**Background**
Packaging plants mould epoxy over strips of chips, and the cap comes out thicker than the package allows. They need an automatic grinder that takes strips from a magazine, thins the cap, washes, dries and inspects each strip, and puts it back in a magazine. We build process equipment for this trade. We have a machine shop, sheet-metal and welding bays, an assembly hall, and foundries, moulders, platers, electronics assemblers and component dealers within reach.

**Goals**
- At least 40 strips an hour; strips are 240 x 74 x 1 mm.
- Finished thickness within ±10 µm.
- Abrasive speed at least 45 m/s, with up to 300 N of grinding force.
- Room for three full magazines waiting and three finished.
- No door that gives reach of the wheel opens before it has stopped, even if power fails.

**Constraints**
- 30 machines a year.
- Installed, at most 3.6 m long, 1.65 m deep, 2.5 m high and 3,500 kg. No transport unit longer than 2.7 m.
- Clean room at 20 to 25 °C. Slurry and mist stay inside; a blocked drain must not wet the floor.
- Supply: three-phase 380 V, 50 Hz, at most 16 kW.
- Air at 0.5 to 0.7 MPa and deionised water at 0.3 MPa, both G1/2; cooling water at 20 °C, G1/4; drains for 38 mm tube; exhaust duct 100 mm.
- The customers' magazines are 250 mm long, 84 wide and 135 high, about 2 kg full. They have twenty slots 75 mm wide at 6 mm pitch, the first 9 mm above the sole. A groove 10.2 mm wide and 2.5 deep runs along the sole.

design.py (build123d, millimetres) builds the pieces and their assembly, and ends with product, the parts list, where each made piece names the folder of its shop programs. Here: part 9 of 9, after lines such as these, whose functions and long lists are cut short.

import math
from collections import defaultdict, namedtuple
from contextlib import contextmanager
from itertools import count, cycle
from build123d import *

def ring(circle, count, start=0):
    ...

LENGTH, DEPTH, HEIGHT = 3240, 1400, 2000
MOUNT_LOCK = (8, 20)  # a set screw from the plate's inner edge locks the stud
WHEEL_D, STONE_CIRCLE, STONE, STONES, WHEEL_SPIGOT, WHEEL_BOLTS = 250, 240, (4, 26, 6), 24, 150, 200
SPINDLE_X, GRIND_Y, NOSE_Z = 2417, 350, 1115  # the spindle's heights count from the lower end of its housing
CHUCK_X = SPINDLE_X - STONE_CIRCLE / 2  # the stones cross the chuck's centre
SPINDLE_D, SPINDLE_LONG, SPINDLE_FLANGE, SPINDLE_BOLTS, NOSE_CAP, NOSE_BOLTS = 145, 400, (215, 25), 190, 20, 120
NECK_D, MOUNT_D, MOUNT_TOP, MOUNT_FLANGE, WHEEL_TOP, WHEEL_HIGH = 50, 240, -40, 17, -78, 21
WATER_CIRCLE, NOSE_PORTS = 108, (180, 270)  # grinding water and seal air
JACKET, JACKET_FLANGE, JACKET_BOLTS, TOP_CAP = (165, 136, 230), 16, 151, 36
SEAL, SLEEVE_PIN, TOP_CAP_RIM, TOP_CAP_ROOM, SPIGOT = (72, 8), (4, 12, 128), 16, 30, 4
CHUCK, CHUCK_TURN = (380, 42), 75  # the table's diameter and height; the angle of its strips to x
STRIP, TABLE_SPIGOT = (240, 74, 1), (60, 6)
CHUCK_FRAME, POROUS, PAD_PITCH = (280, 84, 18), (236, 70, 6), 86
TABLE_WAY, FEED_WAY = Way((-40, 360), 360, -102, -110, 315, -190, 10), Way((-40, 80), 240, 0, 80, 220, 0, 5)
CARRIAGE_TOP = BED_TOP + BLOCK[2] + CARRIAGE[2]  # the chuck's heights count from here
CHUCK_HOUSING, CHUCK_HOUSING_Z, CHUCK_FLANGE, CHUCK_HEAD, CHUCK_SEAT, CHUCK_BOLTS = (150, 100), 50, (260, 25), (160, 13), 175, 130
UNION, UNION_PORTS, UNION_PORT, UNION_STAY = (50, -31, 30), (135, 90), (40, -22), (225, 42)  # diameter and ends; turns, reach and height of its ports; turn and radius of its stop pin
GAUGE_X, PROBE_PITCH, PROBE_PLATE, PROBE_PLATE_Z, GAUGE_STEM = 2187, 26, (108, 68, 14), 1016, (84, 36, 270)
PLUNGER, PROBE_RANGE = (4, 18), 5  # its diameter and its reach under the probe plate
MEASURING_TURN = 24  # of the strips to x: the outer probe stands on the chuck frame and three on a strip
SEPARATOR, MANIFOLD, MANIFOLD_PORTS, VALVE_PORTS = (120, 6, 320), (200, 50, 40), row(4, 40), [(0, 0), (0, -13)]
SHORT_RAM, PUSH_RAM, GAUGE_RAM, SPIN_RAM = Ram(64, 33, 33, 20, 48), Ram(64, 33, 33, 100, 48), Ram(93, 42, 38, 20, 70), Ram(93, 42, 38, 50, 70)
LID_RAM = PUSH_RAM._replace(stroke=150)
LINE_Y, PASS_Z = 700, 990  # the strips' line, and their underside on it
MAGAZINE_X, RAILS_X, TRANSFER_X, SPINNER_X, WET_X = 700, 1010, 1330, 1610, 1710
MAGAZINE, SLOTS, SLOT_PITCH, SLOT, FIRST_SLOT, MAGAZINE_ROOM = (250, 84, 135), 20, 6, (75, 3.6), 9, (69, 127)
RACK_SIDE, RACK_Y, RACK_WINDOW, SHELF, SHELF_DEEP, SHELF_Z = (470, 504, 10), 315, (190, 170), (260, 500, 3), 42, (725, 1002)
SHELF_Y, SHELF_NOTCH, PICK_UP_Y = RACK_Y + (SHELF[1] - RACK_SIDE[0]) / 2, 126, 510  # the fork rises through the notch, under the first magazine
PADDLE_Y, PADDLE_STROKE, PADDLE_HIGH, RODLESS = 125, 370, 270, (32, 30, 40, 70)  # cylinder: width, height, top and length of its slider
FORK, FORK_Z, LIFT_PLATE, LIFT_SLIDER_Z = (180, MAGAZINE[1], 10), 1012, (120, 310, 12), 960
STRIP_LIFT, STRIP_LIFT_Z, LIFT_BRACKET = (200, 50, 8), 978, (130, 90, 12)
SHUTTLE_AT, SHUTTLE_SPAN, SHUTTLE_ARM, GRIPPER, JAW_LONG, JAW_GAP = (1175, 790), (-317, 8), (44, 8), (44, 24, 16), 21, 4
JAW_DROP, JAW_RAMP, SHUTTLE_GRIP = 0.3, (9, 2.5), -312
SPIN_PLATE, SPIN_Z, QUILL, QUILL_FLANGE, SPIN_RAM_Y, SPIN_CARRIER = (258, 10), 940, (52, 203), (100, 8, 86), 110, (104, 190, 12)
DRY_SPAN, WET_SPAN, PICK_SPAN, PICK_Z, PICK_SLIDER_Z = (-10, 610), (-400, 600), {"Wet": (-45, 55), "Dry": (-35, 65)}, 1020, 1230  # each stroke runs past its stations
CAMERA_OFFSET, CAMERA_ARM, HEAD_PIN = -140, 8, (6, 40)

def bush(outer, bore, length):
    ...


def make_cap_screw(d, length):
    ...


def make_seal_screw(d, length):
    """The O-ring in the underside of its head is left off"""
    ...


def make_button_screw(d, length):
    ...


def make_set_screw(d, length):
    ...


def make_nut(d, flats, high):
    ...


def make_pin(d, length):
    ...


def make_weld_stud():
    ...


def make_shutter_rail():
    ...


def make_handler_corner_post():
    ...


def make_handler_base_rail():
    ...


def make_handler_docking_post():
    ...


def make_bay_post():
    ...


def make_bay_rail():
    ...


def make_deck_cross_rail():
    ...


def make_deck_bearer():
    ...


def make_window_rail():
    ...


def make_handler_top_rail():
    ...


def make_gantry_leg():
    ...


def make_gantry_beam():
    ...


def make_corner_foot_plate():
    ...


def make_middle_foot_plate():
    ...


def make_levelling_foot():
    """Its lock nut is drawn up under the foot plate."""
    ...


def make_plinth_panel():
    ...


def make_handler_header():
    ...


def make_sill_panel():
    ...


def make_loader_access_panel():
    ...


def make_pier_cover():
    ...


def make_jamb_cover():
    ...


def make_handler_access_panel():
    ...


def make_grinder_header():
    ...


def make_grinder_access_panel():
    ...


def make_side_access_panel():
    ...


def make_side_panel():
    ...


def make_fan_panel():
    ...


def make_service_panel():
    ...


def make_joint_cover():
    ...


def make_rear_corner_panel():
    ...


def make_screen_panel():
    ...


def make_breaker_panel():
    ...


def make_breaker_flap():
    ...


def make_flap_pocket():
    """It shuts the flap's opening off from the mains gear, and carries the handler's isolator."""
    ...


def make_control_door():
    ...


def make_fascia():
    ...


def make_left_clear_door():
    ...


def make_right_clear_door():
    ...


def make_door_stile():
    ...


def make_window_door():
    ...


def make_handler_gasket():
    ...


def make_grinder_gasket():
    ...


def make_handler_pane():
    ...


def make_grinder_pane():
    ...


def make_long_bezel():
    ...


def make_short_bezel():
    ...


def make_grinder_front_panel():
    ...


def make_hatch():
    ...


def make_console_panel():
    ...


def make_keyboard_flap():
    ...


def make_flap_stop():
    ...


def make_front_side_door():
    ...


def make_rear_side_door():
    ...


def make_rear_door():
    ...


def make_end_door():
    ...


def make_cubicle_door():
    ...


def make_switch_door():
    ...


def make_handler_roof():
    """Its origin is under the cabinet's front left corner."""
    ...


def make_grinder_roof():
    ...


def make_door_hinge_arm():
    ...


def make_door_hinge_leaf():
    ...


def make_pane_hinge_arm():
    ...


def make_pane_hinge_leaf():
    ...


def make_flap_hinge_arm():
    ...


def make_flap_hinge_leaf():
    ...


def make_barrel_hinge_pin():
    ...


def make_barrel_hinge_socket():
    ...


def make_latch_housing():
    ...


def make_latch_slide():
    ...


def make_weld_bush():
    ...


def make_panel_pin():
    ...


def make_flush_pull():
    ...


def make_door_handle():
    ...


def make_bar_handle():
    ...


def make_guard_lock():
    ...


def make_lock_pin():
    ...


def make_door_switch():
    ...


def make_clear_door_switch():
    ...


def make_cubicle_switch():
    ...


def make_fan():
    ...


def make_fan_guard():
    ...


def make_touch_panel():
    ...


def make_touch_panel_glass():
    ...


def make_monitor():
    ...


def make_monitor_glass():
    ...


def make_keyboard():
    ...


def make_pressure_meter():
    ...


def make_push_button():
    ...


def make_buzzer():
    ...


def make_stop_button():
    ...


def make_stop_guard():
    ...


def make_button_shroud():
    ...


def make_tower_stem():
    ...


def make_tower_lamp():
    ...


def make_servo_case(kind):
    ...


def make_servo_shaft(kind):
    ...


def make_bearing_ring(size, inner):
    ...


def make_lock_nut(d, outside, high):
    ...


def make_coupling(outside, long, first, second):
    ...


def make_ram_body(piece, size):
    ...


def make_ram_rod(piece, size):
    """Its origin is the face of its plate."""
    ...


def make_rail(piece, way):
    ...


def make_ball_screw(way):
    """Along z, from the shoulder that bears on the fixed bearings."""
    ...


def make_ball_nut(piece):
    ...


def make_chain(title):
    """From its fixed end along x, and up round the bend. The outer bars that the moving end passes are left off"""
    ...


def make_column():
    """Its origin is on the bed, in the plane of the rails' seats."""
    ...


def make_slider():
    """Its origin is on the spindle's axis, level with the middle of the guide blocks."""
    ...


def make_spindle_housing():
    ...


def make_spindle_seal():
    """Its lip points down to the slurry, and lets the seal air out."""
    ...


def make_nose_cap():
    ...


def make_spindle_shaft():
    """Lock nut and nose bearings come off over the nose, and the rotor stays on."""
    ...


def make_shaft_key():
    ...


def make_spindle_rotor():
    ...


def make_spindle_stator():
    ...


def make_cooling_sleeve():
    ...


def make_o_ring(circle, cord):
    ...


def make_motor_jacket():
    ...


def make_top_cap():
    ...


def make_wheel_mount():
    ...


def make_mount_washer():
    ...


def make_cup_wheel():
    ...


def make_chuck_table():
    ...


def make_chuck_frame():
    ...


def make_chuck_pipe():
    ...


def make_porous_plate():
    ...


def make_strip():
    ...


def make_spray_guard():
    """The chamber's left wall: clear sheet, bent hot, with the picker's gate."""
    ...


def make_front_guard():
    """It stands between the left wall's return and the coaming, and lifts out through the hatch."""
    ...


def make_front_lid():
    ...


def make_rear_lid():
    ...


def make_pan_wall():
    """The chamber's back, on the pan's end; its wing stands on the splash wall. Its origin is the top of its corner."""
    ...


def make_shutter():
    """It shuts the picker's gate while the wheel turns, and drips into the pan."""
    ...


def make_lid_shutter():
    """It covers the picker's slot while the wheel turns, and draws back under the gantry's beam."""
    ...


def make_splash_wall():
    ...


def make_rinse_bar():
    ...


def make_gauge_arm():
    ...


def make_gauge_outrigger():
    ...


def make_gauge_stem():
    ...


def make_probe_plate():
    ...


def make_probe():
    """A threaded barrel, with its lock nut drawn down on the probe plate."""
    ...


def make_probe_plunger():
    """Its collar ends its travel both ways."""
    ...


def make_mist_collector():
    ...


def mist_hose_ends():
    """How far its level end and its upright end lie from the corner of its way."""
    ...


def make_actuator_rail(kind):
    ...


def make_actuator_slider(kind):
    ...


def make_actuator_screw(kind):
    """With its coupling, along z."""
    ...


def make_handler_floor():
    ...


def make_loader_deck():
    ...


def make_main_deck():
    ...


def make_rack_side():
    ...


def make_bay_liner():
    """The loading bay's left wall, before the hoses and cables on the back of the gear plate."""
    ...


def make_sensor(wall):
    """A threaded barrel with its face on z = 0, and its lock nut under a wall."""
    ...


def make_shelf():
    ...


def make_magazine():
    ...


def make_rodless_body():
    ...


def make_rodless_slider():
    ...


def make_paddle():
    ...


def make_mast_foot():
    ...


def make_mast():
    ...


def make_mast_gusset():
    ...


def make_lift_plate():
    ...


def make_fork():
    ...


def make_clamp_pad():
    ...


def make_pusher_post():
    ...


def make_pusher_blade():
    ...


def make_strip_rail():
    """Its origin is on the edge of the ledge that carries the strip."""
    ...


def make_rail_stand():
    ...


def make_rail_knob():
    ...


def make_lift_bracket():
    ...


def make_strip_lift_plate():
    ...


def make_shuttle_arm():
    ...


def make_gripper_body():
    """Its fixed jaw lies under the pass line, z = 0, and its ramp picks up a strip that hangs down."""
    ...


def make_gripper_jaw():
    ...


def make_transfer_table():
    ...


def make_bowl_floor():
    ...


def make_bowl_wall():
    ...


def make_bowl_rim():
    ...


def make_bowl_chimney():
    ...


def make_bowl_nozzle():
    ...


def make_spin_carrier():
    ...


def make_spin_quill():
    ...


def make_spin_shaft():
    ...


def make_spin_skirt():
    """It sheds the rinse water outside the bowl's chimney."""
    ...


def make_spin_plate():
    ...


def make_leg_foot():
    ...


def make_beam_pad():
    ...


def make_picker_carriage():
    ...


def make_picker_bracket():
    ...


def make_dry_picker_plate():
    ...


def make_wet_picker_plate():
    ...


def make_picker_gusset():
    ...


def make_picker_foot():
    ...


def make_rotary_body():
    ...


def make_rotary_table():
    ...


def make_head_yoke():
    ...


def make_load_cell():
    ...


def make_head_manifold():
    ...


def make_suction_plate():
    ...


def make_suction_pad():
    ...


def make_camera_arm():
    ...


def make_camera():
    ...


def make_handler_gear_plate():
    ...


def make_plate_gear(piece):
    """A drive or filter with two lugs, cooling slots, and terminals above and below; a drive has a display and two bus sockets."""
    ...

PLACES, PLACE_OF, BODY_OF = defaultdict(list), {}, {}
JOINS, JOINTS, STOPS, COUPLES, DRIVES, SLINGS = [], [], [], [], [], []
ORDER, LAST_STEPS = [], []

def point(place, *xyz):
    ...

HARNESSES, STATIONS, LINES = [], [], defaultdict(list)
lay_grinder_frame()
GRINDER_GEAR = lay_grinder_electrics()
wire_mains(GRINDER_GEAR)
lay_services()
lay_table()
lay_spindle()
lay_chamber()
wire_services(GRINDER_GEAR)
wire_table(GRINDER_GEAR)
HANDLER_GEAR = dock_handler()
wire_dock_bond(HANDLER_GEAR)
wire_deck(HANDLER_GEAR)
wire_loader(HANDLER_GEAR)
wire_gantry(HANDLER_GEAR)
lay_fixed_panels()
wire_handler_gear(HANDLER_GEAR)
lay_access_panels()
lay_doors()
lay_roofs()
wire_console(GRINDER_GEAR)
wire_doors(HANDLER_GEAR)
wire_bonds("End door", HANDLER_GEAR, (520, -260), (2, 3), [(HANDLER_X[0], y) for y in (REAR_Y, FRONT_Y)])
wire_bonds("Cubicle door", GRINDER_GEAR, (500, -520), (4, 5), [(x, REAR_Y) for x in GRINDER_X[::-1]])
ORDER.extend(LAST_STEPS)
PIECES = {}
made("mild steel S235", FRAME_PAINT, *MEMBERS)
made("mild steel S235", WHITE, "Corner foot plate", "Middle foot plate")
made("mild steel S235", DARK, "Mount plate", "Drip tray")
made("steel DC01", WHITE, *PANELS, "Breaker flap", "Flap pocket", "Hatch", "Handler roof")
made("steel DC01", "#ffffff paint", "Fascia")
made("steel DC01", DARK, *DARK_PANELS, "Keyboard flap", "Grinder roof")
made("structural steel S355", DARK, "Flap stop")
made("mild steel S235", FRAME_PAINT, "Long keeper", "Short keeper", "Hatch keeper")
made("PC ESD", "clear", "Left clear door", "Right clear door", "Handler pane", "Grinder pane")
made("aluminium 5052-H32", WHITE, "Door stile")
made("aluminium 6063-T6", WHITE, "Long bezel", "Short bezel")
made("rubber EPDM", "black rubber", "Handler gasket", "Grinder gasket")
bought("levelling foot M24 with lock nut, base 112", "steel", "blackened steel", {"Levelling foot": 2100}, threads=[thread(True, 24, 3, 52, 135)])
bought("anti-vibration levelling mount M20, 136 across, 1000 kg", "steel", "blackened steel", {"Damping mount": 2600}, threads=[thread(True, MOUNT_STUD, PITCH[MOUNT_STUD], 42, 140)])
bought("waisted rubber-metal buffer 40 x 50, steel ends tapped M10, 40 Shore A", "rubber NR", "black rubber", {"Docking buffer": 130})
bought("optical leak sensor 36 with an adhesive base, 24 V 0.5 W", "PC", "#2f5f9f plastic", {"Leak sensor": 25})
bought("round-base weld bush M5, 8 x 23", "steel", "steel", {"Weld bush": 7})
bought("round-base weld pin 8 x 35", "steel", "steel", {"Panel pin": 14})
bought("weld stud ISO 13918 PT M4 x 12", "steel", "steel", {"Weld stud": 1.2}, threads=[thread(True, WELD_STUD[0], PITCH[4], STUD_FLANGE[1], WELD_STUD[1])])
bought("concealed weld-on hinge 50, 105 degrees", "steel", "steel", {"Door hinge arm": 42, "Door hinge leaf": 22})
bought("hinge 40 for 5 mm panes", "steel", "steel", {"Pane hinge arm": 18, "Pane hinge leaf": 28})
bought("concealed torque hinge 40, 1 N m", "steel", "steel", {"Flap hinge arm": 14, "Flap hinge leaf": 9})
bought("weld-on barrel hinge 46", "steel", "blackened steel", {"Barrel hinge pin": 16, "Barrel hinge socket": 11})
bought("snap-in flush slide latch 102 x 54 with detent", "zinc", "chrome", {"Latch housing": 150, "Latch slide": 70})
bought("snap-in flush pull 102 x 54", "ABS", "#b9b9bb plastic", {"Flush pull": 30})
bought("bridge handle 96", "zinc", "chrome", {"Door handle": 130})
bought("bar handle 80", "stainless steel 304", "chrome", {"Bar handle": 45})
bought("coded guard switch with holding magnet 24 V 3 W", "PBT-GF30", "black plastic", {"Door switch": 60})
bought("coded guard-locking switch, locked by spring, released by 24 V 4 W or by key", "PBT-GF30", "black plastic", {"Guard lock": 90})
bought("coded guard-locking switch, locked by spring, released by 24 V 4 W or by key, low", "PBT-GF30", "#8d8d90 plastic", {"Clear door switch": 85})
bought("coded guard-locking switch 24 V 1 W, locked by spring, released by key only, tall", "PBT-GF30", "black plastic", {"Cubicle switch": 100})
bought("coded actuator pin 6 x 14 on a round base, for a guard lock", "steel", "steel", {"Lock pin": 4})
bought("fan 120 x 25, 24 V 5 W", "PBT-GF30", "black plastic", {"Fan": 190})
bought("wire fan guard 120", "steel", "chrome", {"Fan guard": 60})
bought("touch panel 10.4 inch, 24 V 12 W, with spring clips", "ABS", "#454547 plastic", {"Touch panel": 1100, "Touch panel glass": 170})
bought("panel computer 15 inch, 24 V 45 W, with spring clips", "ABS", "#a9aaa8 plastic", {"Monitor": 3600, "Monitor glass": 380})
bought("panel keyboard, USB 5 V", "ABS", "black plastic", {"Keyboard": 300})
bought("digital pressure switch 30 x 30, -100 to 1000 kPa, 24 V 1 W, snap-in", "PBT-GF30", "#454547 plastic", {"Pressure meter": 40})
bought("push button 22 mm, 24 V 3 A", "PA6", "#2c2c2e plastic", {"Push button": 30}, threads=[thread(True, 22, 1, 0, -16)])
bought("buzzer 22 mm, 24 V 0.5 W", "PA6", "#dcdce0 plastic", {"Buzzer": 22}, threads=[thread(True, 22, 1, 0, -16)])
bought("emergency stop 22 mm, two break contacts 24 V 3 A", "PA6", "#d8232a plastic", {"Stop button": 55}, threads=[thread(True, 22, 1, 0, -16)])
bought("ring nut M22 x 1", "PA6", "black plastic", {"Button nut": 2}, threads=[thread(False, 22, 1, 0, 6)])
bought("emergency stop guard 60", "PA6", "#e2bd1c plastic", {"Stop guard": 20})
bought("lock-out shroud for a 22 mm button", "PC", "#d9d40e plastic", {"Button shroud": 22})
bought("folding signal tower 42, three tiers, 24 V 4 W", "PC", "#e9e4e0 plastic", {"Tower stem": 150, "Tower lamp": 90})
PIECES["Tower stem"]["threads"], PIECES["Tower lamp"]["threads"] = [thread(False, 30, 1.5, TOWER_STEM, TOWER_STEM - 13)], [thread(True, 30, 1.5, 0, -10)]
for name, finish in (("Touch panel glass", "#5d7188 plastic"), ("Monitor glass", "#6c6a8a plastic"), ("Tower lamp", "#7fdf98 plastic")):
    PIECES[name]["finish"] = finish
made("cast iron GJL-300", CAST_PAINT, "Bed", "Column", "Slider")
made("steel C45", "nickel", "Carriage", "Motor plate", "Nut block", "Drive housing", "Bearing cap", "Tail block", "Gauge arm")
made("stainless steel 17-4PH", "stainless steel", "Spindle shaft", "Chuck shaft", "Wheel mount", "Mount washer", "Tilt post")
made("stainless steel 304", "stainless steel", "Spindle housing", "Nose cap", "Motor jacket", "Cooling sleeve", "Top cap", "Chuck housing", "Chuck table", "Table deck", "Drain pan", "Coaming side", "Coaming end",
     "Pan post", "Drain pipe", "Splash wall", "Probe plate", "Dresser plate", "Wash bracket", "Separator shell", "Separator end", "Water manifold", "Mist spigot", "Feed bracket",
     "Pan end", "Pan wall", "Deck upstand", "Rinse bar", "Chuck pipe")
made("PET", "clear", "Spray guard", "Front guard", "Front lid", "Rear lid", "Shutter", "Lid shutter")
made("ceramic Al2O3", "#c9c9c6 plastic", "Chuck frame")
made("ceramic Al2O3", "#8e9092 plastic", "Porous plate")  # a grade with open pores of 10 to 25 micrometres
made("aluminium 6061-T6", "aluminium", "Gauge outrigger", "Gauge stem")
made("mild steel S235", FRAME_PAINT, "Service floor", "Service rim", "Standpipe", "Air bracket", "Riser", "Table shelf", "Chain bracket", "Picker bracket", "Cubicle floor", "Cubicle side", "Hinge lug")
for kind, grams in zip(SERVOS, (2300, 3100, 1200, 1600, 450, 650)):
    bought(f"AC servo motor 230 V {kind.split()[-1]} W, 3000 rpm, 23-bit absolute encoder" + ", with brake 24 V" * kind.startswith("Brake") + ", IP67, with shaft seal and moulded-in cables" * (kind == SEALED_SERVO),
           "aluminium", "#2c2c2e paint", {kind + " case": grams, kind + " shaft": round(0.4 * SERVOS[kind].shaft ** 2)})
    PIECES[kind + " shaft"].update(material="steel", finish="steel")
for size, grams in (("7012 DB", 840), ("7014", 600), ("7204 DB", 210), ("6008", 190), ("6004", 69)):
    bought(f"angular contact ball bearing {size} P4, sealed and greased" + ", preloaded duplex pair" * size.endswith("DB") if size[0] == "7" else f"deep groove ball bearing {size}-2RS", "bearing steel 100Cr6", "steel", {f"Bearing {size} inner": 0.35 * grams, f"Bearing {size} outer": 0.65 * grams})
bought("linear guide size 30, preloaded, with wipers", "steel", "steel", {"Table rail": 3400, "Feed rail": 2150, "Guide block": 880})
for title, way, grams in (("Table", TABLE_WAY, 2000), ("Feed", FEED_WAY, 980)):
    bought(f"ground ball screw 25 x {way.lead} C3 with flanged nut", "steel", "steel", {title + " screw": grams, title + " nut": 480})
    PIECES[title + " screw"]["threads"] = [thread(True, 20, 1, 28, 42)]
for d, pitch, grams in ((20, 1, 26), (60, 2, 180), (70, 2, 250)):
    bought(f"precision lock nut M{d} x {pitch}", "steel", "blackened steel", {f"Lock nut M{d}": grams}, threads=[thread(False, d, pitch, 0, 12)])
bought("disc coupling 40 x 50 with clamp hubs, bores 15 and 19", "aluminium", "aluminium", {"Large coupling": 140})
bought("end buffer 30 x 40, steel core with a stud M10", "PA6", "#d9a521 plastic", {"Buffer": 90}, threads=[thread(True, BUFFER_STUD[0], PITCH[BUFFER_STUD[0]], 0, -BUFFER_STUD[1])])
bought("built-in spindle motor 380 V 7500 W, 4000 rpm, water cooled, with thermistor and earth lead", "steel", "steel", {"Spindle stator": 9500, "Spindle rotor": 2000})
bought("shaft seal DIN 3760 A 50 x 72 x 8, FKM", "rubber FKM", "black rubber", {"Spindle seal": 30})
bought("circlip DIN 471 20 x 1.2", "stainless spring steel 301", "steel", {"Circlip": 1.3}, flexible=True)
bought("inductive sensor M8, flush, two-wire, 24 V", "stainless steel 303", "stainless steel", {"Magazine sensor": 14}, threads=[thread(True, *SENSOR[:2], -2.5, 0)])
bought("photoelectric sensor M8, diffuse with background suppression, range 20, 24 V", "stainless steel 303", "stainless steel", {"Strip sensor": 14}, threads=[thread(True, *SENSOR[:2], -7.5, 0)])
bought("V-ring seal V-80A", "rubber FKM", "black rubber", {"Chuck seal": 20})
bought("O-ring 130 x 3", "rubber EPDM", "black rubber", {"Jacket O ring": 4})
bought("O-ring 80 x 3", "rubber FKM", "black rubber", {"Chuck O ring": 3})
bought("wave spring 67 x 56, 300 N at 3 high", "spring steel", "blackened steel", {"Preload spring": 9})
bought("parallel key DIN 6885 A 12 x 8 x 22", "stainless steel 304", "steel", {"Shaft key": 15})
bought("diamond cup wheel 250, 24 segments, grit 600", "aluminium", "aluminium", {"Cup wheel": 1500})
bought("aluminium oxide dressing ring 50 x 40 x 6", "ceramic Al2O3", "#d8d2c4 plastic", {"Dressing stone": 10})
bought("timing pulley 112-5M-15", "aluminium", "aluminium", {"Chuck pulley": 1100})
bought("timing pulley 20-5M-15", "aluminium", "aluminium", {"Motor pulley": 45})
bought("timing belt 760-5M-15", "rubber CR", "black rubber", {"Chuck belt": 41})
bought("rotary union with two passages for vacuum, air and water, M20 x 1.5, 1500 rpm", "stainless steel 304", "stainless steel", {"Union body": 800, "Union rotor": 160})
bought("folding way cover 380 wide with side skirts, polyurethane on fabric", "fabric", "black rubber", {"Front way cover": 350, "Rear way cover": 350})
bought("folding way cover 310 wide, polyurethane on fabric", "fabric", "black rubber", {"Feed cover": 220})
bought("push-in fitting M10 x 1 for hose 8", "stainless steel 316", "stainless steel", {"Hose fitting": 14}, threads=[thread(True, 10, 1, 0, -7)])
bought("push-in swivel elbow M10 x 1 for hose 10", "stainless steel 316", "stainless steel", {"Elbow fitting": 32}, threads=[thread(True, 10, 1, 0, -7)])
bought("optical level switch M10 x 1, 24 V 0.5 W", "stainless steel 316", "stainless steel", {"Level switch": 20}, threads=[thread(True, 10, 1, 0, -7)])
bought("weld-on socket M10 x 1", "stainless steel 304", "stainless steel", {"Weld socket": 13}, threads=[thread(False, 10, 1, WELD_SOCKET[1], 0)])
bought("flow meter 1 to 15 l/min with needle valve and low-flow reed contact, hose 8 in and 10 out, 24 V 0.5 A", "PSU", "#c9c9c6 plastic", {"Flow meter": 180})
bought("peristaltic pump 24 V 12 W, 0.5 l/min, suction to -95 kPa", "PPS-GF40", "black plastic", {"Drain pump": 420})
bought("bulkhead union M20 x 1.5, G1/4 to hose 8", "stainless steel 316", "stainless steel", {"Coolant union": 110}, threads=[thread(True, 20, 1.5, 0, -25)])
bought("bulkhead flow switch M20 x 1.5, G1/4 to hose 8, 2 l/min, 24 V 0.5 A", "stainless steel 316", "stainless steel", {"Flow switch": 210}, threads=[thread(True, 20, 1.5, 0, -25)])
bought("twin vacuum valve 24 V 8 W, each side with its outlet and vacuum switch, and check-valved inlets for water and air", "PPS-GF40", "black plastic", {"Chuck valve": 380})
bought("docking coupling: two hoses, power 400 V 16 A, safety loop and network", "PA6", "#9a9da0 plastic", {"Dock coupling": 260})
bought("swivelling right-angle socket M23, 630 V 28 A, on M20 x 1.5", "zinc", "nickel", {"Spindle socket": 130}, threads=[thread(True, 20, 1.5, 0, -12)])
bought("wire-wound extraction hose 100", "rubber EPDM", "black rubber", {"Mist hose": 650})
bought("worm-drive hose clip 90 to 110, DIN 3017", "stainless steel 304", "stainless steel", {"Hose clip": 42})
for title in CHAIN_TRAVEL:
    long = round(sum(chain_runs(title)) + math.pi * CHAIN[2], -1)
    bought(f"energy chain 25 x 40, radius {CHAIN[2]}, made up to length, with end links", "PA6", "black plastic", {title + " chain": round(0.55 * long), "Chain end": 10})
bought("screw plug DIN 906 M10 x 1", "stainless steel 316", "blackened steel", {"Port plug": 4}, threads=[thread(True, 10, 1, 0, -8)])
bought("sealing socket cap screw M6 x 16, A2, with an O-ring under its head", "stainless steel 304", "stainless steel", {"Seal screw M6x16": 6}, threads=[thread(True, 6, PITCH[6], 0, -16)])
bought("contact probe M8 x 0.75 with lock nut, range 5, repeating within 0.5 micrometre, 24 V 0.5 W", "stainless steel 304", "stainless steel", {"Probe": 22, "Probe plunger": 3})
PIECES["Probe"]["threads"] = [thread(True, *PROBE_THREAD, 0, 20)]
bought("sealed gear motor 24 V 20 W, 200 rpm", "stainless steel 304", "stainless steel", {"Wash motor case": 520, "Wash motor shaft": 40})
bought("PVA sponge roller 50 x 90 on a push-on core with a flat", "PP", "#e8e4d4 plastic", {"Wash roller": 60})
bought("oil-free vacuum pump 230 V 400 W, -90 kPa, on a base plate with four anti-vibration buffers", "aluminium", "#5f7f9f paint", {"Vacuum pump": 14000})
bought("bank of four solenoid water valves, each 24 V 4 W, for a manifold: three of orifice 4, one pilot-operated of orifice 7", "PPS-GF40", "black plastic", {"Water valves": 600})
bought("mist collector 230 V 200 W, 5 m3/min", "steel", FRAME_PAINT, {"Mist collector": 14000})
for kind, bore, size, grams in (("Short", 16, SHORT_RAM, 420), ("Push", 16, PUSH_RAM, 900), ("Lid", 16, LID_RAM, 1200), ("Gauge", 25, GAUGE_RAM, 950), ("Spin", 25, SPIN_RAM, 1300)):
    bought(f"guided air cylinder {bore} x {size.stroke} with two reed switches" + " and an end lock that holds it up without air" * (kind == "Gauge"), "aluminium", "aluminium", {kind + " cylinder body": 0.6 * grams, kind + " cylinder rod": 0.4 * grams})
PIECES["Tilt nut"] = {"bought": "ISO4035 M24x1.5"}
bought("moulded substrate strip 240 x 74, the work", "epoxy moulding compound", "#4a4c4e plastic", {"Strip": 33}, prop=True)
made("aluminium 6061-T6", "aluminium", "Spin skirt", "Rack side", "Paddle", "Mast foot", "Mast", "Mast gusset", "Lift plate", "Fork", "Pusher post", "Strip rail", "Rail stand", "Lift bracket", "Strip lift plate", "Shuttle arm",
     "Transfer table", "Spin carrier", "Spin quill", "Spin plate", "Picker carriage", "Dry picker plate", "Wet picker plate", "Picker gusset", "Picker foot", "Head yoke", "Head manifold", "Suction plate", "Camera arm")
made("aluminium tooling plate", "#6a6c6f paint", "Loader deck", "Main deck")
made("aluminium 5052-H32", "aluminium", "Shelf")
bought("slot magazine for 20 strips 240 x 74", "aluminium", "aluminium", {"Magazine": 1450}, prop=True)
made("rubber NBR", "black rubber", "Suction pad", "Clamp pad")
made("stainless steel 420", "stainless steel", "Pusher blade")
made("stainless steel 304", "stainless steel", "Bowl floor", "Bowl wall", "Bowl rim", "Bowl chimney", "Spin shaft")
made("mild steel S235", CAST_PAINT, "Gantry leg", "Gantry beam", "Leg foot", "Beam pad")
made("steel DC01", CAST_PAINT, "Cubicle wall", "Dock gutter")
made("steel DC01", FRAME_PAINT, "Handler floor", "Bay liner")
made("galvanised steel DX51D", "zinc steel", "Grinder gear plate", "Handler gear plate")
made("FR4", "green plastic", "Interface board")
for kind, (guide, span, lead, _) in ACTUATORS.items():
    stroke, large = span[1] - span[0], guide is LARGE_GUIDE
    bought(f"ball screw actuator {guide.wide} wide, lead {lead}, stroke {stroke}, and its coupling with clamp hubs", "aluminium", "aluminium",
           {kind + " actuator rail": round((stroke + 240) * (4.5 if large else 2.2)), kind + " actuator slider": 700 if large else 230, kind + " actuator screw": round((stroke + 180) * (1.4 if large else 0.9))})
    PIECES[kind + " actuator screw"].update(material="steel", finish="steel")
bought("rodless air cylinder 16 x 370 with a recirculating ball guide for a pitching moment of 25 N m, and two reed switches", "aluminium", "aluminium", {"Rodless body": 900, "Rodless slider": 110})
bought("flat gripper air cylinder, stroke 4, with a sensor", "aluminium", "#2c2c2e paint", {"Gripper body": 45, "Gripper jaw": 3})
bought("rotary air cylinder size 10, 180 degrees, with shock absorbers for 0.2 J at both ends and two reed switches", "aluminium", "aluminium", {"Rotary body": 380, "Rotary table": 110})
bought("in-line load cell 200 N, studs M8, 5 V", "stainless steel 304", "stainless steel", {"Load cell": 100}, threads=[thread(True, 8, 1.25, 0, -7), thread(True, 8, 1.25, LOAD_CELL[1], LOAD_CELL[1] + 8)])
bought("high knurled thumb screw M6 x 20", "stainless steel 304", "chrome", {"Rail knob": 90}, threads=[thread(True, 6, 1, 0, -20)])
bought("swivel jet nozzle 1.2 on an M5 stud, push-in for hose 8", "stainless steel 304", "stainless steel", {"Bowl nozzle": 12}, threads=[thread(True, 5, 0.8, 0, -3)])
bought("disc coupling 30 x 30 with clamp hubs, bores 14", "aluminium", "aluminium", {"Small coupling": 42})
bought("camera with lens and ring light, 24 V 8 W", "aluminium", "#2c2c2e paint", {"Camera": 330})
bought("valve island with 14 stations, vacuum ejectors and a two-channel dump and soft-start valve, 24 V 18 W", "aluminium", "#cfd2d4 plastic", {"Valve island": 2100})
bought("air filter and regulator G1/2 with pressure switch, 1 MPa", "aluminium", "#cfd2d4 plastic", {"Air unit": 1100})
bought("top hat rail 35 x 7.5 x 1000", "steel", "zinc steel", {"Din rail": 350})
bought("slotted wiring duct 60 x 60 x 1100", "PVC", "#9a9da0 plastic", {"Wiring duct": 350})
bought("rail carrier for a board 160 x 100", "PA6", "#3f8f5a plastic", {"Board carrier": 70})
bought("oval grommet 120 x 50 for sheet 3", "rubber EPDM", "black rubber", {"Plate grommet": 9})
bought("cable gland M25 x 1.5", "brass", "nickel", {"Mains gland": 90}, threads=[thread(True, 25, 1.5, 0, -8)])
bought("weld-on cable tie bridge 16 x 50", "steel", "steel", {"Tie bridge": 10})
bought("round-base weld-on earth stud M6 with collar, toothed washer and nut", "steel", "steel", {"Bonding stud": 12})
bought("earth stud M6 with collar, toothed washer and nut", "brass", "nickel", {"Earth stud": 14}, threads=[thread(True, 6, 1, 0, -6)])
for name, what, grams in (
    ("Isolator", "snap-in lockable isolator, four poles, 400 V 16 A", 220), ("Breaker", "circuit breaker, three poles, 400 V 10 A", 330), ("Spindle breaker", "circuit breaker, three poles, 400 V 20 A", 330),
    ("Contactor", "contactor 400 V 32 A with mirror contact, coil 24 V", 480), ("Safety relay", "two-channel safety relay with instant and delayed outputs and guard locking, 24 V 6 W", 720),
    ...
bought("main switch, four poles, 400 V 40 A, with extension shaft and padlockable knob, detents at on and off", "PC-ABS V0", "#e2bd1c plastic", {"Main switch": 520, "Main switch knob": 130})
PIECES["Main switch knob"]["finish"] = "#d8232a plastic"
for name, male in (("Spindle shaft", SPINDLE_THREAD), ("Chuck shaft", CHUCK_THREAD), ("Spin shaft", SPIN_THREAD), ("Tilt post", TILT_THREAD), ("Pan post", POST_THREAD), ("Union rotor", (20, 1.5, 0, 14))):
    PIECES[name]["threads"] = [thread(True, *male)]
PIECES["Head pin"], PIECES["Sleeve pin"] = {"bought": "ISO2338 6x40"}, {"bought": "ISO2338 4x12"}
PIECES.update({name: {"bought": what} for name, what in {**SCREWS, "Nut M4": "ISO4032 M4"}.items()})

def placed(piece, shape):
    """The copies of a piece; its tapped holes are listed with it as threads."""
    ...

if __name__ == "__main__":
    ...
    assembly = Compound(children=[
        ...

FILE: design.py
        *placed("Chuck O ring", make_o_ring(83, 3)),  # Chuck O ring
        *placed("Chuck table", make_chuck_table()),  # Chuck table
        *placed("Chuck pipe", make_chuck_pipe()),  # Chuck pipe
        *placed("Chuck frame", make_chuck_frame()),  # Chuck frame
        *placed("Porous plate", make_porous_plate()),  # Porous plate
        *placed("Strip", make_strip()),  # Strip
        *placed("Splash wall", make_splash_wall()),  # Splash wall
        *placed("Rinse bar", make_rinse_bar()),  # Rinse bar
        *placed("Spray guard", make_spray_guard()),  # Spray guard
        *placed("Front guard", make_front_guard()),  # Front guard
        *placed("Front lid", make_front_lid()),  # Front lid
        *placed("Rear lid", make_rear_lid()),  # Rear lid
        *placed("Pan wall", make_pan_wall()),  # Pan wall
        *placed("Shutter", make_shutter()),  # Shutter
        *placed("Lid shutter", make_lid_shutter()),  # Lid shutter
        *placed("Lid cylinder body", make_ram_body("Lid cylinder body", LID_RAM)),  # Lid cylinder body
        *placed("Lid cylinder rod", make_ram_rod("Lid cylinder rod", LID_RAM)),  # Lid cylinder rod
        *placed("Shutter rail", make_shutter_rail()),  # Shutter rail
        *placed("Column", make_column()),  # Column
        *placed("Feed rail", make_rail("Feed rail", FEED_WAY)),  # Feed rail
        *placed("Feed screw", make_ball_screw(FEED_WAY)),  # Feed screw
        *placed("Feed nut", make_ball_nut("Feed nut")),  # Feed nut
        *placed("Brake servo 750 case", make_servo_case("Brake servo 750")),  # Brake servo 750 case
        *placed("Brake servo 750 shaft", make_servo_shaft("Brake servo 750")),  # Brake servo 750 shaft
        *placed("Slider", make_slider()),  # Slider
        *placed("Spindle shaft", make_spindle_shaft()),  # Spindle shaft
        *placed("Bearing 7012 DB inner", make_bearing_ring("7012 DB", True)),  # Bearing 7012 DB inner
        *placed("Bearing 7012 DB outer", make_bearing_ring("7012 DB", False)),  # Bearing 7012 DB outer
        *placed("Lock nut M60", make_lock_nut(60, 80, 12)),  # Lock nut M60
        *placed("Spindle rotor", make_spindle_rotor()),  # Spindle rotor
        *placed("Spindle housing", make_spindle_housing()),  # Spindle housing
        *placed("Nose cap", make_nose_cap()),  # Nose cap
        *placed("Spindle seal", make_spindle_seal()),  # Spindle seal
        *placed("Motor jacket", make_motor_jacket()),  # Motor jacket
        *placed("Sleeve pin", make_pin(*SLEEVE_PIN[:2])),  # Sleeve pin
        *placed("Cooling sleeve", make_cooling_sleeve()),  # Cooling sleeve
        *placed("Spindle stator", make_spindle_stator()),  # Spindle stator
        *placed("Jacket O ring", make_o_ring(JACKET[1] - 2.4, 3)),  # Jacket O ring
        *placed("Bearing 6008 inner", make_bearing_ring("6008", True)),  # Bearing 6008 inner
        *placed("Bearing 6008 outer", make_bearing_ring("6008", False)),  # Bearing 6008 outer
        *placed("Preload spring", bush(67, 56, 3)),  # Preload spring
        *placed("Top cap", make_top_cap()),  # Top cap
        *placed("Shaft key", make_shaft_key()),  # Shaft key
        *placed("Wheel mount", make_wheel_mount()),  # Wheel mount
        *placed("Mount washer", make_mount_washer()),  # Mount washer
        *placed("Cup wheel", make_cup_wheel()),  # Cup wheel
        *placed("Gauge arm", make_gauge_arm()),  # Gauge arm
        *placed("Gauge outrigger", make_gauge_outrigger()),  # Gauge outrigger
        *placed("Gauge cylinder body", make_ram_body("Gauge cylinder body", GAUGE_RAM)),  # Gauge cylinder body
        *placed("Gauge cylinder rod", make_ram_rod("Gauge cylinder rod", GAUGE_RAM)),  # Gauge cylinder rod
        *placed("Gauge stem", make_gauge_stem()),  # Gauge stem
        *placed("Probe plate", make_probe_plate()),  # Probe plate
        *placed("Probe", make_probe()),  # Probe
        *placed("Probe plunger", make_probe_plunger()),  # Probe plunger
        *placed("Handler corner post", make_handler_corner_post()),  # Handler corner post
        *placed("Handler base rail", make_handler_base_rail()),  # Handler base rail
        *placed("Handler docking post", make_handler_docking_post()),  # Handler docking post
        *placed("Bay post", make_bay_post()),  # Bay post
        *placed("Bay rail", make_bay_rail()),  # Bay rail
        *placed("Deck cross rail", make_deck_cross_rail()),  # Deck cross rail
        *placed("Deck bearer", make_deck_bearer()),  # Deck bearer
        *placed("Window rail", make_window_rail()),  # Window rail
        *placed("Handler top rail", make_handler_top_rail()),  # Handler top rail
        *placed("Corner foot plate", make_corner_foot_plate()),  # Corner foot plate
        *placed("Levelling foot", make_levelling_foot()),  # Levelling foot
        *placed("Middle foot plate", make_middle_foot_plate()),  # Middle foot plate
        *placed("Handler floor", make_handler_floor()),  # Handler floor
        *placed("Bay liner", make_bay_liner()),  # Bay liner
        *placed("Magazine sensor", make_sensor(SHELF[2])),  # Magazine sensor
        *placed("Strip sensor", make_sensor(STRIP_LIFT[2])),  # Strip sensor
        *placed("Main deck", make_main_deck()),  # Main deck
        *placed("Lift bracket", make_lift_bracket()),  # Lift bracket
        *placed("Strip lift plate", make_strip_lift_plate()),  # Strip lift plate
        *placed("Rail stand", make_rail_stand()),  # Rail stand
        *placed("Strip rail", make_strip_rail()),  # Strip rail
        *placed("Rail knob", make_rail_knob()),  # Rail knob
        *placed("Shuttle actuator rail", make_actuator_rail("Shuttle")),  # Shuttle actuator rail
        *placed("Shuttle actuator slider", make_actuator_slider("Shuttle")),  # Shuttle actuator slider
        *placed("Shuttle actuator screw", make_actuator_screw("Shuttle")),  # Shuttle actuator screw
        *placed("Servo 100 case", make_servo_case("Servo 100")),  # Servo 100 case
        *placed("Servo 100 shaft", make_servo_shaft("Servo 100")),  # Servo 100 shaft
        *placed("Shuttle arm", make_shuttle_arm()),  # Shuttle arm
        *placed("Gripper body", make_gripper_body()),  # Gripper body
        *placed("Gripper jaw", make_gripper_jaw()),  # Gripper jaw
        *placed("Transfer table", make_transfer_table()),  # Transfer table
        *placed("Spin carrier", make_spin_carrier()),  # Spin carrier
        *placed("Servo 400 case", make_servo_case("Servo 400")),  # Servo 400 case
        *placed("Servo 400 shaft", make_servo_shaft("Servo 400")),  # Servo 400 shaft
        *placed("Small coupling", make_coupling(30, 30, 14, 14)),  # Small coupling
        *placed("Spin quill", make_spin_quill()),  # Spin quill
        *placed("Spin shaft", make_spin_shaft()),  # Spin shaft
        *placed("Spin cylinder body", make_ram_body("Spin cylinder body", SPIN_RAM)),  # Spin cylinder body
        *placed("Spin cylinder rod", make_ram_rod("Spin cylinder rod", SPIN_RAM)),  # Spin cylinder rod
        *placed("Bowl floor", make_bowl_floor()),  # Bowl floor
        *placed("Bowl chimney", make_bowl_chimney()),  # Bowl chimney
        *placed("Bowl wall", make_bowl_wall()),  # Bowl wall
        *placed("Bowl rim", make_bowl_rim()),  # Bowl rim
        *placed("Bowl nozzle", make_bowl_nozzle()),  # Bowl nozzle
        *placed("Spin plate", make_spin_plate()),  # Spin plate
        *placed("Spin skirt", make_spin_skirt()),  # Spin skirt
        *placed("Gantry leg", make_gantry_leg()),  # Gantry leg
        *placed("Gantry beam", make_gantry_beam()),  # Gantry beam
        *placed("Leg foot", make_leg_foot()),  # Leg foot
        *placed("Beam pad", make_beam_pad()),  # Beam pad
        *placed("Wet actuator rail", make_actuator_rail("Wet")),  # Wet actuator rail
        *placed("Wet actuator slider", make_actuator_slider("Wet")),  # Wet actuator slider
        *placed("Wet actuator screw", make_actuator_screw("Wet")),  # Wet actuator screw
        *placed("Dry actuator rail", make_actuator_rail("Dry")),  # Dry actuator rail
        *placed("Dry actuator slider", make_actuator_slider("Dry")),  # Dry actuator slider
        *placed("Dry actuator screw", make_actuator_screw("Dry")),  # Dry actuator screw
        *placed("Picker carriage", make_picker_carriage()),  # Picker carriage
        *placed("Picker bracket", make_picker_bracket()),  # Picker bracket
        *placed("Wet chain", make_chain("Wet")),  # Wet chain
        *placed("Dry chain", make_chain("Dry")),  # Dry chain
        *placed("Pick actuator rail", make_actuator_rail("Pick")),  # Pick actuator rail
        *placed("Pick actuator slider", make_actuator_slider("Pick")),  # Pick actuator slider
        *placed("Pick actuator screw", make_actuator_screw("Pick")),  # Pick actuator screw
        *placed("Brake servo 100 case", make_servo_case("Brake servo 100")),  # Brake servo 100 case
        *placed("Brake servo 100 shaft", make_servo_shaft("Brake servo 100")),  # Brake servo 100 shaft
        *placed("Wet picker plate", make_wet_picker_plate()),  # Wet picker plate
        *placed("Picker foot", make_picker_foot()),  # Picker foot
        *placed("Picker gusset", make_picker_gusset()),  # Picker gusset
        *placed("Rotary body", make_rotary_body()),  # Rotary body
        *placed("Rotary table", make_rotary_table()),  # Rotary table
        *placed("Head yoke", make_head_yoke()),  # Head yoke
        *placed("Load cell", make_load_cell()),  # Load cell
        *placed("Head manifold", make_head_manifold()),  # Head manifold
        *placed("Head pin", make_pin(*HEAD_PIN)),  # Head pin
        *placed("Suction plate", make_suction_plate()),  # Suction plate
        *placed("Suction pad", make_suction_pad()),  # Suction pad
        *placed("Dry picker plate", make_dry_picker_plate()),  # Dry picker plate
        *placed("Camera arm", make_camera_arm()),  # Camera arm
        *placed("Camera", make_camera()),  # Camera
        *placed("Loader deck", make_loader_deck()),  # Loader deck
        *placed("Rodless body", make_rodless_body()),  # Rodless body
        *placed("Rodless slider", make_rodless_slider()),  # Rodless slider
        *placed("Paddle", make_paddle()),  # Paddle
        *placed("Shelf", make_shelf()),  # Shelf
        *placed("Rack side", make_rack_side()),  # Rack side
        *placed("Magazine", make_magazine()),  # Magazine
        *placed("Reach actuator rail", make_actuator_rail("Reach")),  # Reach actuator rail
        *placed("Reach actuator slider", make_actuator_slider("Reach")),  # Reach actuator slider
        *placed("Reach actuator screw", make_actuator_screw("Reach")),  # Reach actuator screw
        *placed("Mast foot", make_mast_foot()),  # Mast foot
        *placed("Mast", make_mast()),  # Mast
        *placed("Mast gusset", make_mast_gusset()),  # Mast gusset
        *placed("Lift actuator rail", make_actuator_rail("Lift")),  # Lift actuator rail
        *placed("Lift actuator slider", make_actuator_slider("Lift")),  # Lift actuator slider
        *placed("Lift actuator screw", make_actuator_screw("Lift")),  # Lift actuator screw
        *placed("Brake servo 400 case", make_servo_case("Brake servo 400")),  # Brake servo 400 case
        *placed("Brake servo 400 shaft", make_servo_shaft("Brake servo 400")),  # Brake servo 400 shaft
        *placed("Lift plate", make_lift_plate()),  # Lift plate
        *placed("Fork", make_fork()),  # Fork
        *placed("Clamp pad", make_clamp_pad()),  # Clamp pad
        *placed("Pusher post", make_pusher_post()),  # Pusher post
        *placed("Push cylinder body", make_ram_body("Push cylinder body", PUSH_RAM)),  # Push cylinder body
        *placed("Push cylinder rod", make_ram_rod("Push cylinder rod", PUSH_RAM)),  # Push cylinder rod
        *placed("Pusher blade", make_pusher_blade()),  # Pusher blade
        *placed("Handler gear plate", make_handler_gear_plate()),  # Handler gear plate
        *placed("Small drive", make_plate_gear("Small drive")),  # Small drive
        *placed("Screen panel", make_screen_panel()),  # Screen panel
        *placed("Weld bush", make_weld_bush()),  # Weld bush
        *placed("Fan", make_fan()),  # Fan
        *placed("Fan guard", make_fan_guard()),  # Fan guard
        *placed("Touch panel", make_touch_panel()),  # Touch panel
        *placed("Touch panel glass", make_touch_panel_glass()),  # Touch panel glass
        *placed("Breaker panel", make_breaker_panel()),  # Breaker panel
        *placed("Flap hinge leaf", make_flap_hinge_leaf()),  # Flap hinge leaf
        *placed("Flap hinge arm", make_flap_hinge_arm()),  # Flap hinge arm
        *placed("Breaker flap", make_breaker_flap()),  # Breaker flap
        *placed("Flap pocket", make_flap_pocket()),  # Flap pocket
        *placed("Flush pull", make_flush_pull()),  # Flush pull
        *placed("Grinder front panel", make_grinder_front_panel()),  # Grinder front panel
        *placed("Long bezel", make_long_bezel()),  # Long bezel
        *placed("Short bezel", make_short_bezel()),  # Short bezel
        *placed("Grinder gasket", make_grinder_gasket()),  # Grinder gasket
        *placed("Grinder pane", make_grinder_pane()),  # Grinder pane
        *placed("Console panel", make_console_panel()),  # Console panel
        *placed("Keyboard flap", make_keyboard_flap()),  # Keyboard flap
        *placed("Flap stop", make_flap_stop()),  # Flap stop
        *placed("Weld stud", make_weld_stud()),  # Weld stud
        *placed("Bar handle", make_bar_handle()),  # Bar handle
        *placed("Keyboard", make_keyboard()),  # Keyboard
        *placed("Nut M4", make_nut(4, 7, 3.2)),  # Nut M4
        *placed("Monitor", make_monitor()),  # Monitor
        *placed("Monitor glass", make_monitor_glass()),  # Monitor glass
        *placed("Push button", make_push_button()),  # Push button
        *placed("Button nut", make_nut(22, 27, 6)),  # Button nut
        *placed("Buzzer", make_buzzer()),  # Buzzer
        *placed("Stop guard", make_stop_guard()),  # Stop guard
        *placed("Stop button", make_stop_button()),  # Stop button
        *placed("Fan panel", make_fan_panel()),  # Fan panel
        *placed("Plinth panel", make_plinth_panel()),  # Plinth panel
        *placed("Handler header", make_handler_header()),  # Handler header
        *placed("Sill panel", make_sill_panel()),  # Sill panel
        *placed("Pier cover", make_pier_cover()),  # Pier cover
        *placed("Jamb cover", make_jamb_cover()),  # Jamb cover
        *placed("Grinder header", make_grinder_header()),  # Grinder header
        *placed("Side panel", make_side_panel()),  # Side panel
        *placed("Service panel", make_service_panel()),  # Service panel
        *placed("Joint cover", make_joint_cover()),  # Joint cover
        *placed("Rear corner panel", make_rear_corner_panel()),  # Rear corner panel
        *placed("Loader access panel", make_loader_access_panel()),  # Loader access panel
        *placed("Panel pin", make_panel_pin()),  # Panel pin
        *placed("Latch housing", make_latch_housing()),  # Latch housing
        *placed("Latch slide", make_latch_slide()),  # Latch slide
        *placed("Handler access panel", make_handler_access_panel()),  # Handler access panel
        *placed("Grinder access panel", make_grinder_access_panel()),  # Grinder access panel
        *placed("Side access panel", make_side_access_panel()),  # Side access panel
        *placed("Hatch", make_hatch()),  # Hatch
        *placed("Door switch", make_door_switch()),  # Door switch
        *placed("Guard lock", make_guard_lock()),  # Guard lock
        *placed("Lock pin", make_lock_pin()),  # Lock pin
        *placed("Control door", make_control_door()),  # Control door
        *placed("Door hinge leaf", make_door_hinge_leaf()),  # Door hinge leaf
        *placed("Door hinge arm", make_door_hinge_arm()),  # Door hinge arm
        *placed("Fascia", make_fascia()),  # Fascia
        *placed("Pressure meter", make_pressure_meter()),  # Pressure meter
        *placed("Button shroud", make_button_shroud()),  # Button shroud
        *placed("Door handle", make_door_handle()),  # Door handle
        *placed("Window door", make_window_door()),  # Window door
        *placed("Handler gasket", make_handler_gasket()),  # Handler gasket
        *placed("Handler pane", make_handler_pane()),  # Handler pane
        *placed("Clear door switch", make_clear_door_switch()),  # Clear door switch
        *placed("Pane hinge leaf", make_pane_hinge_leaf()),  # Pane hinge leaf
        *placed("Pane hinge arm", make_pane_hinge_arm()),  # Pane hinge arm
        *placed("Left clear door", make_left_clear_door()),  # Left clear door
        *placed("Door stile", make_door_stile()),  # Door stile
        *placed("Right clear door", make_right_clear_door()),  # Right clear door
        *placed("Front side door", make_front_side_door()),  # Front side door
        *placed("Rear side door", make_rear_side_door()),  # Rear side door
        *placed("Rear door", make_rear_door()),  # Rear door
        *placed("End door", make_end_door()),  # End door
        *placed("Cubicle switch", make_cubicle_switch()),  # Cubicle switch
        *placed("Barrel hinge socket", make_barrel_hinge_socket()),  # Barrel hinge socket
        *placed("Barrel hinge pin", make_barrel_hinge_pin()),  # Barrel hinge pin
        *placed("Cubicle door", make_cubicle_door()),  # Cubicle door
        *placed("Switch door", make_switch_door()),  # Switch door
        *placed("Handler roof", make_handler_roof()),  # Handler roof
        *placed("Tower stem", make_tower_stem()),  # Tower stem
        *placed("Tower lamp", make_tower_lamp()),  # Tower lamp
        *placed("Grinder roof", make_grinder_roof()),  # Grinder roof
        *placed("Mist collector", make_mist_collector()),  # Mist collector
        *placed("Button screw M4x10", make_button_screw(4, 10)),  # Button screw M4x10
        *placed("Button screw M5x8", make_button_screw(5, 8)),  # Button screw M5x8
        *placed("Cap screw M3x12", make_cap_screw(3, 12)),  # Cap screw M3x12
        *placed("Cap screw M4x10", make_cap_screw(4, 10)),  # Cap screw M4x10
        *placed("Cap screw M4x16", make_cap_screw(4, 16)),  # Cap screw M4x16
        *placed("Cap screw M5x10", make_cap_screw(5, 10)),  # Cap screw M5x10
        *placed("Cap screw M5x16", make_cap_screw(5, 16)),  # Cap screw M5x16
        *placed("Cap screw M5x40", make_cap_screw(5, 40)),  # Cap screw M5x40
        *placed("Cap screw M6x12", make_cap_screw(6, 12)),  # Cap screw M6x12
        *placed("Cap screw M6x16", make_cap_screw(6, 16)),  # Cap screw M6x16
        *placed("Cap screw M6x25", make_cap_screw(6, 25)),  # Cap screw M6x25
        *placed("Cap screw M8x20", make_cap_screw(8, 20)),  # Cap screw M8x20
        *placed("Cap screw M8x25", make_cap_screw(8, 25)),  # Cap screw M8x25
        *placed("Cap screw M8x40", make_cap_screw(8, 40)),  # Cap screw M8x40
        *placed("Cap screw M8x90", make_cap_screw(8, 90)),  # Cap screw M8x90
        *placed("Cap screw M10x16", make_cap_screw(10, 16)),  # Cap screw M10x16
        *placed("Cap screw M10x30", make_cap_screw(10, 30)),  # Cap screw M10x30
        *placed("Cap screw M10x55", make_cap_screw(10, 55)),  # Cap screw M10x55
        *placed("Cap screw M12x25", make_cap_screw(12, 25)),  # Cap screw M12x25
        *placed("Cap screw M16x65", make_cap_screw(16, 65)),  # Cap screw M16x65
        *placed("Seal screw M6x16", make_seal_screw(6, 16)),  # Seal screw M6x16
        *placed("Set screw M5x8", make_set_screw(5, 8)),  # Set screw M5x8
        *placed("Set screw M8x20", make_set_screw(*MOUNT_LOCK)),  # Set screw M8x20
    ])

    chuck_face = CARRIAGE_TOP + CHUCK_SEAT + CHUCK[1] + CHUCK_FRAME[2]
    stones = NOSE_Z + WHEEL_TOP - WHEEL_HIGH - STONE[2]
    grinding, loading = chuck_face + STRIP[2] - stones, LINE_Y - GRIND_Y - PAD_PITCH / 2
    on_line, on_chuck = PASS_Z + STRIP[2] - PICK_Z, chuck_face + STRIP[2] - PICK_Z
    last_slot = PASS_Z - FORK_Z - FIRST_SLOT - (SLOTS - 1) * SLOT_PITCH
    reference = chuck_face - (PROBE_PLATE_Z - PLUNGER[1] - GAUGE_RAM.stroke)
    readings = {f"probe {k}": reference + thick for k, thick in enumerate([0] + [STRIP[2]] * 3, 1)}

    manifold, nose, duct = PLACE_OF["Water manifold-1"], PLACE_OF["Nose cap-1"], PLACE_OF["Mist hose-1"]
    flows = [
        {"of": "water", "bar": 3, "in": point(manifold, 0, 0, 3), "out": point(manifold, MANIFOLD_PORTS[-1], 0, MANIFOLD[2] - 4), "bore": 3},
        {"of": "water", "bar": 3, "in": point(PLACE_OF["Elbow fitting-1"], 15, 0, 13), "out": point(nose, *ring(WATER_CIRCLE, 1, NOSE_PORTS[0])[0], 2 - NOSE_CAP), "bore": 2.5},
        *({"of": "air", "bar": 2, "in": point(PLACE_OF["Union body-1"] * Rot(0, 0, turn), UNION_PORT[0] - 3, 0, UNION_PORT[1]), "out": point(PLACE_OF[frame], 0, 0, 6), "bore": 2.5}
          for turn, frame in zip(UNION_PORTS, ("Chuck frame-2", "Chuck frame-1"))),
        {"of": "air", "bar": 0.01, "in": point(PLACE_OF["Mist spigot-1"], 0, 0, 3), "out": point(duct, 0, 0, mist_hose_ends()[1]), "bore": 90},
    ]

    # Supplies. Mains: three-phase 380 V, 32 A, by a 5x6 cable to the main switch, two contactors in series and the breakers.
    #   380 V: 20 A breaker, filter and inverter to the spindle (7.5 kW, 16 A, 4x4 screened with the thermistor's cores);
    #   10 A breaker and 5x1 through the docking coupling to the handler's isolator and its two contactors.
    #   230 V, 10 A breakers: three large drives to the feed, table and chuck servos (750 W); four two-axis drives to the reach, lift, spinner
    #   and picker servos (400 W) and the shuttle and picker lifts (100 W), each by 4x0.5 screened (6x0.5 with a brake) and an encoder cable;
    #   vacuum pump (400 W) and mist collector (200 W) on the third contactor, by 3x1.5.
    #   24 V, 10 A in each cabinet, by fuse terminals: 4 A to the controller and the interface board (which has 3.15 A of its own), to the drives' electronics
    #   and to the screens (0.5 mm2 and more); 2 A to the safety relay, to the guard locks and to the valve island with the wash motor (0.25); 1 A to the fans and to the sensors (0.14).
    #   On the interface boards: water valves, drain pump, towers, buzzer; reed and air pressure switches, the contacts of the coolant's flow switch and the grinding water's flow meter, magazine sensors, the console's buttons.
    #   On the controllers: both sides of the chuck valve, the two shutters' switches, the three-wire leak sensors and level switches, probes, load cells, strip and gripper sensors, the control door's buttons and pressure switches;
    #   by Cat6 the drives, the valve islands, the screens, the camera (which it also feeds) and each other.
    #   Earth: a wire of its own to each drive and supply, a core to each motor, 6 mm2 to a stud in each cabinet, 10 mm2 from the grinder's frame to the handler's gear plate, and 4 mm2 to each of the four doors that shut on mains gear.
    #   Safety: each cabinet's stop button and its guard switches in series, two channels, to its safety relay; the two relays are linked.
    #   A stop dumps the cylinders' air and cuts the wash motor at once; the drives brake, and after 3 s the relay takes their torque off and drops the contactors.
    #   Springs keep the guards locked, also without power; in both cabinets they are released only while the standstill relay finds the wheel at rest, and those on mains gear only by key.
    #   Low grinding water or coolant retracts the wheel. A leak or a high level in the pan or the separator also shuts the four water valves, which close without power.
    #   Air 0.5 MPa and deionised water 0.3 MPa enter at the service floor, G1/2 each; the lines of a chiller end there too, G1/4.
    product = {
        "name": "Automatic substrate thinning grinder",
        "yearly": 30,
        "pieces": PIECES,
        "bodies": {body: [name for name in BODY_OF if BODY_OF[name] == body] for body in dict.fromkeys(BODY_OF.values())},
        "joins": JOINS,
        "joints": JOINTS,
        "stops": STOPS,
        "couples": COUPLES,
        "slings": SLINGS,
        "drives": DRIVES,
        "harnesses": HARNESSES,
        "tools": [
            {"on": "Wheel mount-1", "at": [SPINDLE_X, GRIND_Y, stones], "payload_kg": 5},
            {"on": "Chuck table-1", "at": [CHUCK_X, GRIND_Y, chuck_face], "payload_kg": 5},
            {"on": "Fork-1", "at": [MAGAZINE_X, LINE_Y, FORK_Z], "payload_kg": 3},
            {"on": "Suction plate-1", "at": [WET_X, LINE_Y, PICK_Z], "payload_kg": 0.2},
            {"on": "Suction plate-2", "at": [RAILS_X, LINE_Y, PICK_Z], "payload_kg": 0.2},
            {"on": "Spin plate-1", "at": [SPINNER_X, LINE_Y, SPIN_Z], "payload_kg": 0.2},
        ],
        "carries": [{"on": ["Porous plate-1", "Porous plate-2"], "newtons": 300}, {"on": ["Shelf-2"], "newtons": 120}],  # grinding force; four full magazines
        "order": ORDER,
        "show": [
            {"move": {"chuck": MEASURING_TURN - CHUCK_TURN, "lift": last_slot, "shuttle": SHUTTLE_GRIP, "wet picker": TRANSFER_X - WET_X, "spindle": 180}, "seconds": 0.7},
            {"move": {"gauge": GAUGE_RAM.stroke, **readings, "pusher": PUSH_RAM.stroke, "spindle": 450}, "seconds": 0.4},
            {"move": {"gauge": 0, **dict.fromkeys(readings, 0), "feed": grinding, "wet picker lift": on_line, "spindle": 1080}, "seconds": 0.6},
            {"move": {"spindle": 3240, "chuck": 360, "spinner": 1440, "pusher": 0, "gripper": JAW_GAP - STRIP[2], "shuttle": 0, "wet picker lift": 0}, "seconds": 1.5, "steady": True},
            {"move": {"feed": 70, "shutter": -PADDLE_STROKE, "lid shutter": -LID_RAM.stroke, "spindle": 3600, "chuck": 540 - CHUCK_TURN, "spinner": 1800, "gripper": 0, "strip lift": SHORT_RAM.stroke, "dry picker lift": on_line + 8}, "seconds": 0.7},
            {"move": {"table": loading, "wet picker": CHUCK_X - WET_X, "wash roller": 720, "dry picker lift": 20, "strip lift": 0, "lift": 0}, "seconds": 1.2},
            {"move": {"wet picker lift": on_chuck, "dry picker": TRANSFER_X - RAILS_X, "dry picker turn": 180, "spinner lift": -SPIN_RAM.stroke, "lift reach": PICK_UP_Y - LINE_Y}, "seconds": 1},
        ],
        "spec": {
            "size": [LENGTH + 18, DEPTH + 80, HEIGHT + 250],  # over pulls, buttons, the main switch and the towers
            "grams": 3100000,  # an estimate, dry
            "volts": 380,
            "watts": 14000,
            "rpm": 4000,
            "bar": 7,
            "mbar": 110,
            "flows": flows,
            "range_c": [20, 25],
            "vacuum": ["Separator shell-1", "Chuck shaft-1", "Chuck table-1", "Chuck frame-1", "Chuck frame-2"],
            "wetted": ["Water manifold-1", "Nose cap-1", "Wheel mount-1", "Chuck table-1", "Porous plate-1", "Porous plate-2", "Drain pan-1", "Splash wall-1", "Bowl wall-1", "Bowl floor-1"],
            "meets": ["deionised water"],
            "mates": [["Water manifold-1", "G1/2"], ["Air unit-1", "G1/2"]],
        },
    }
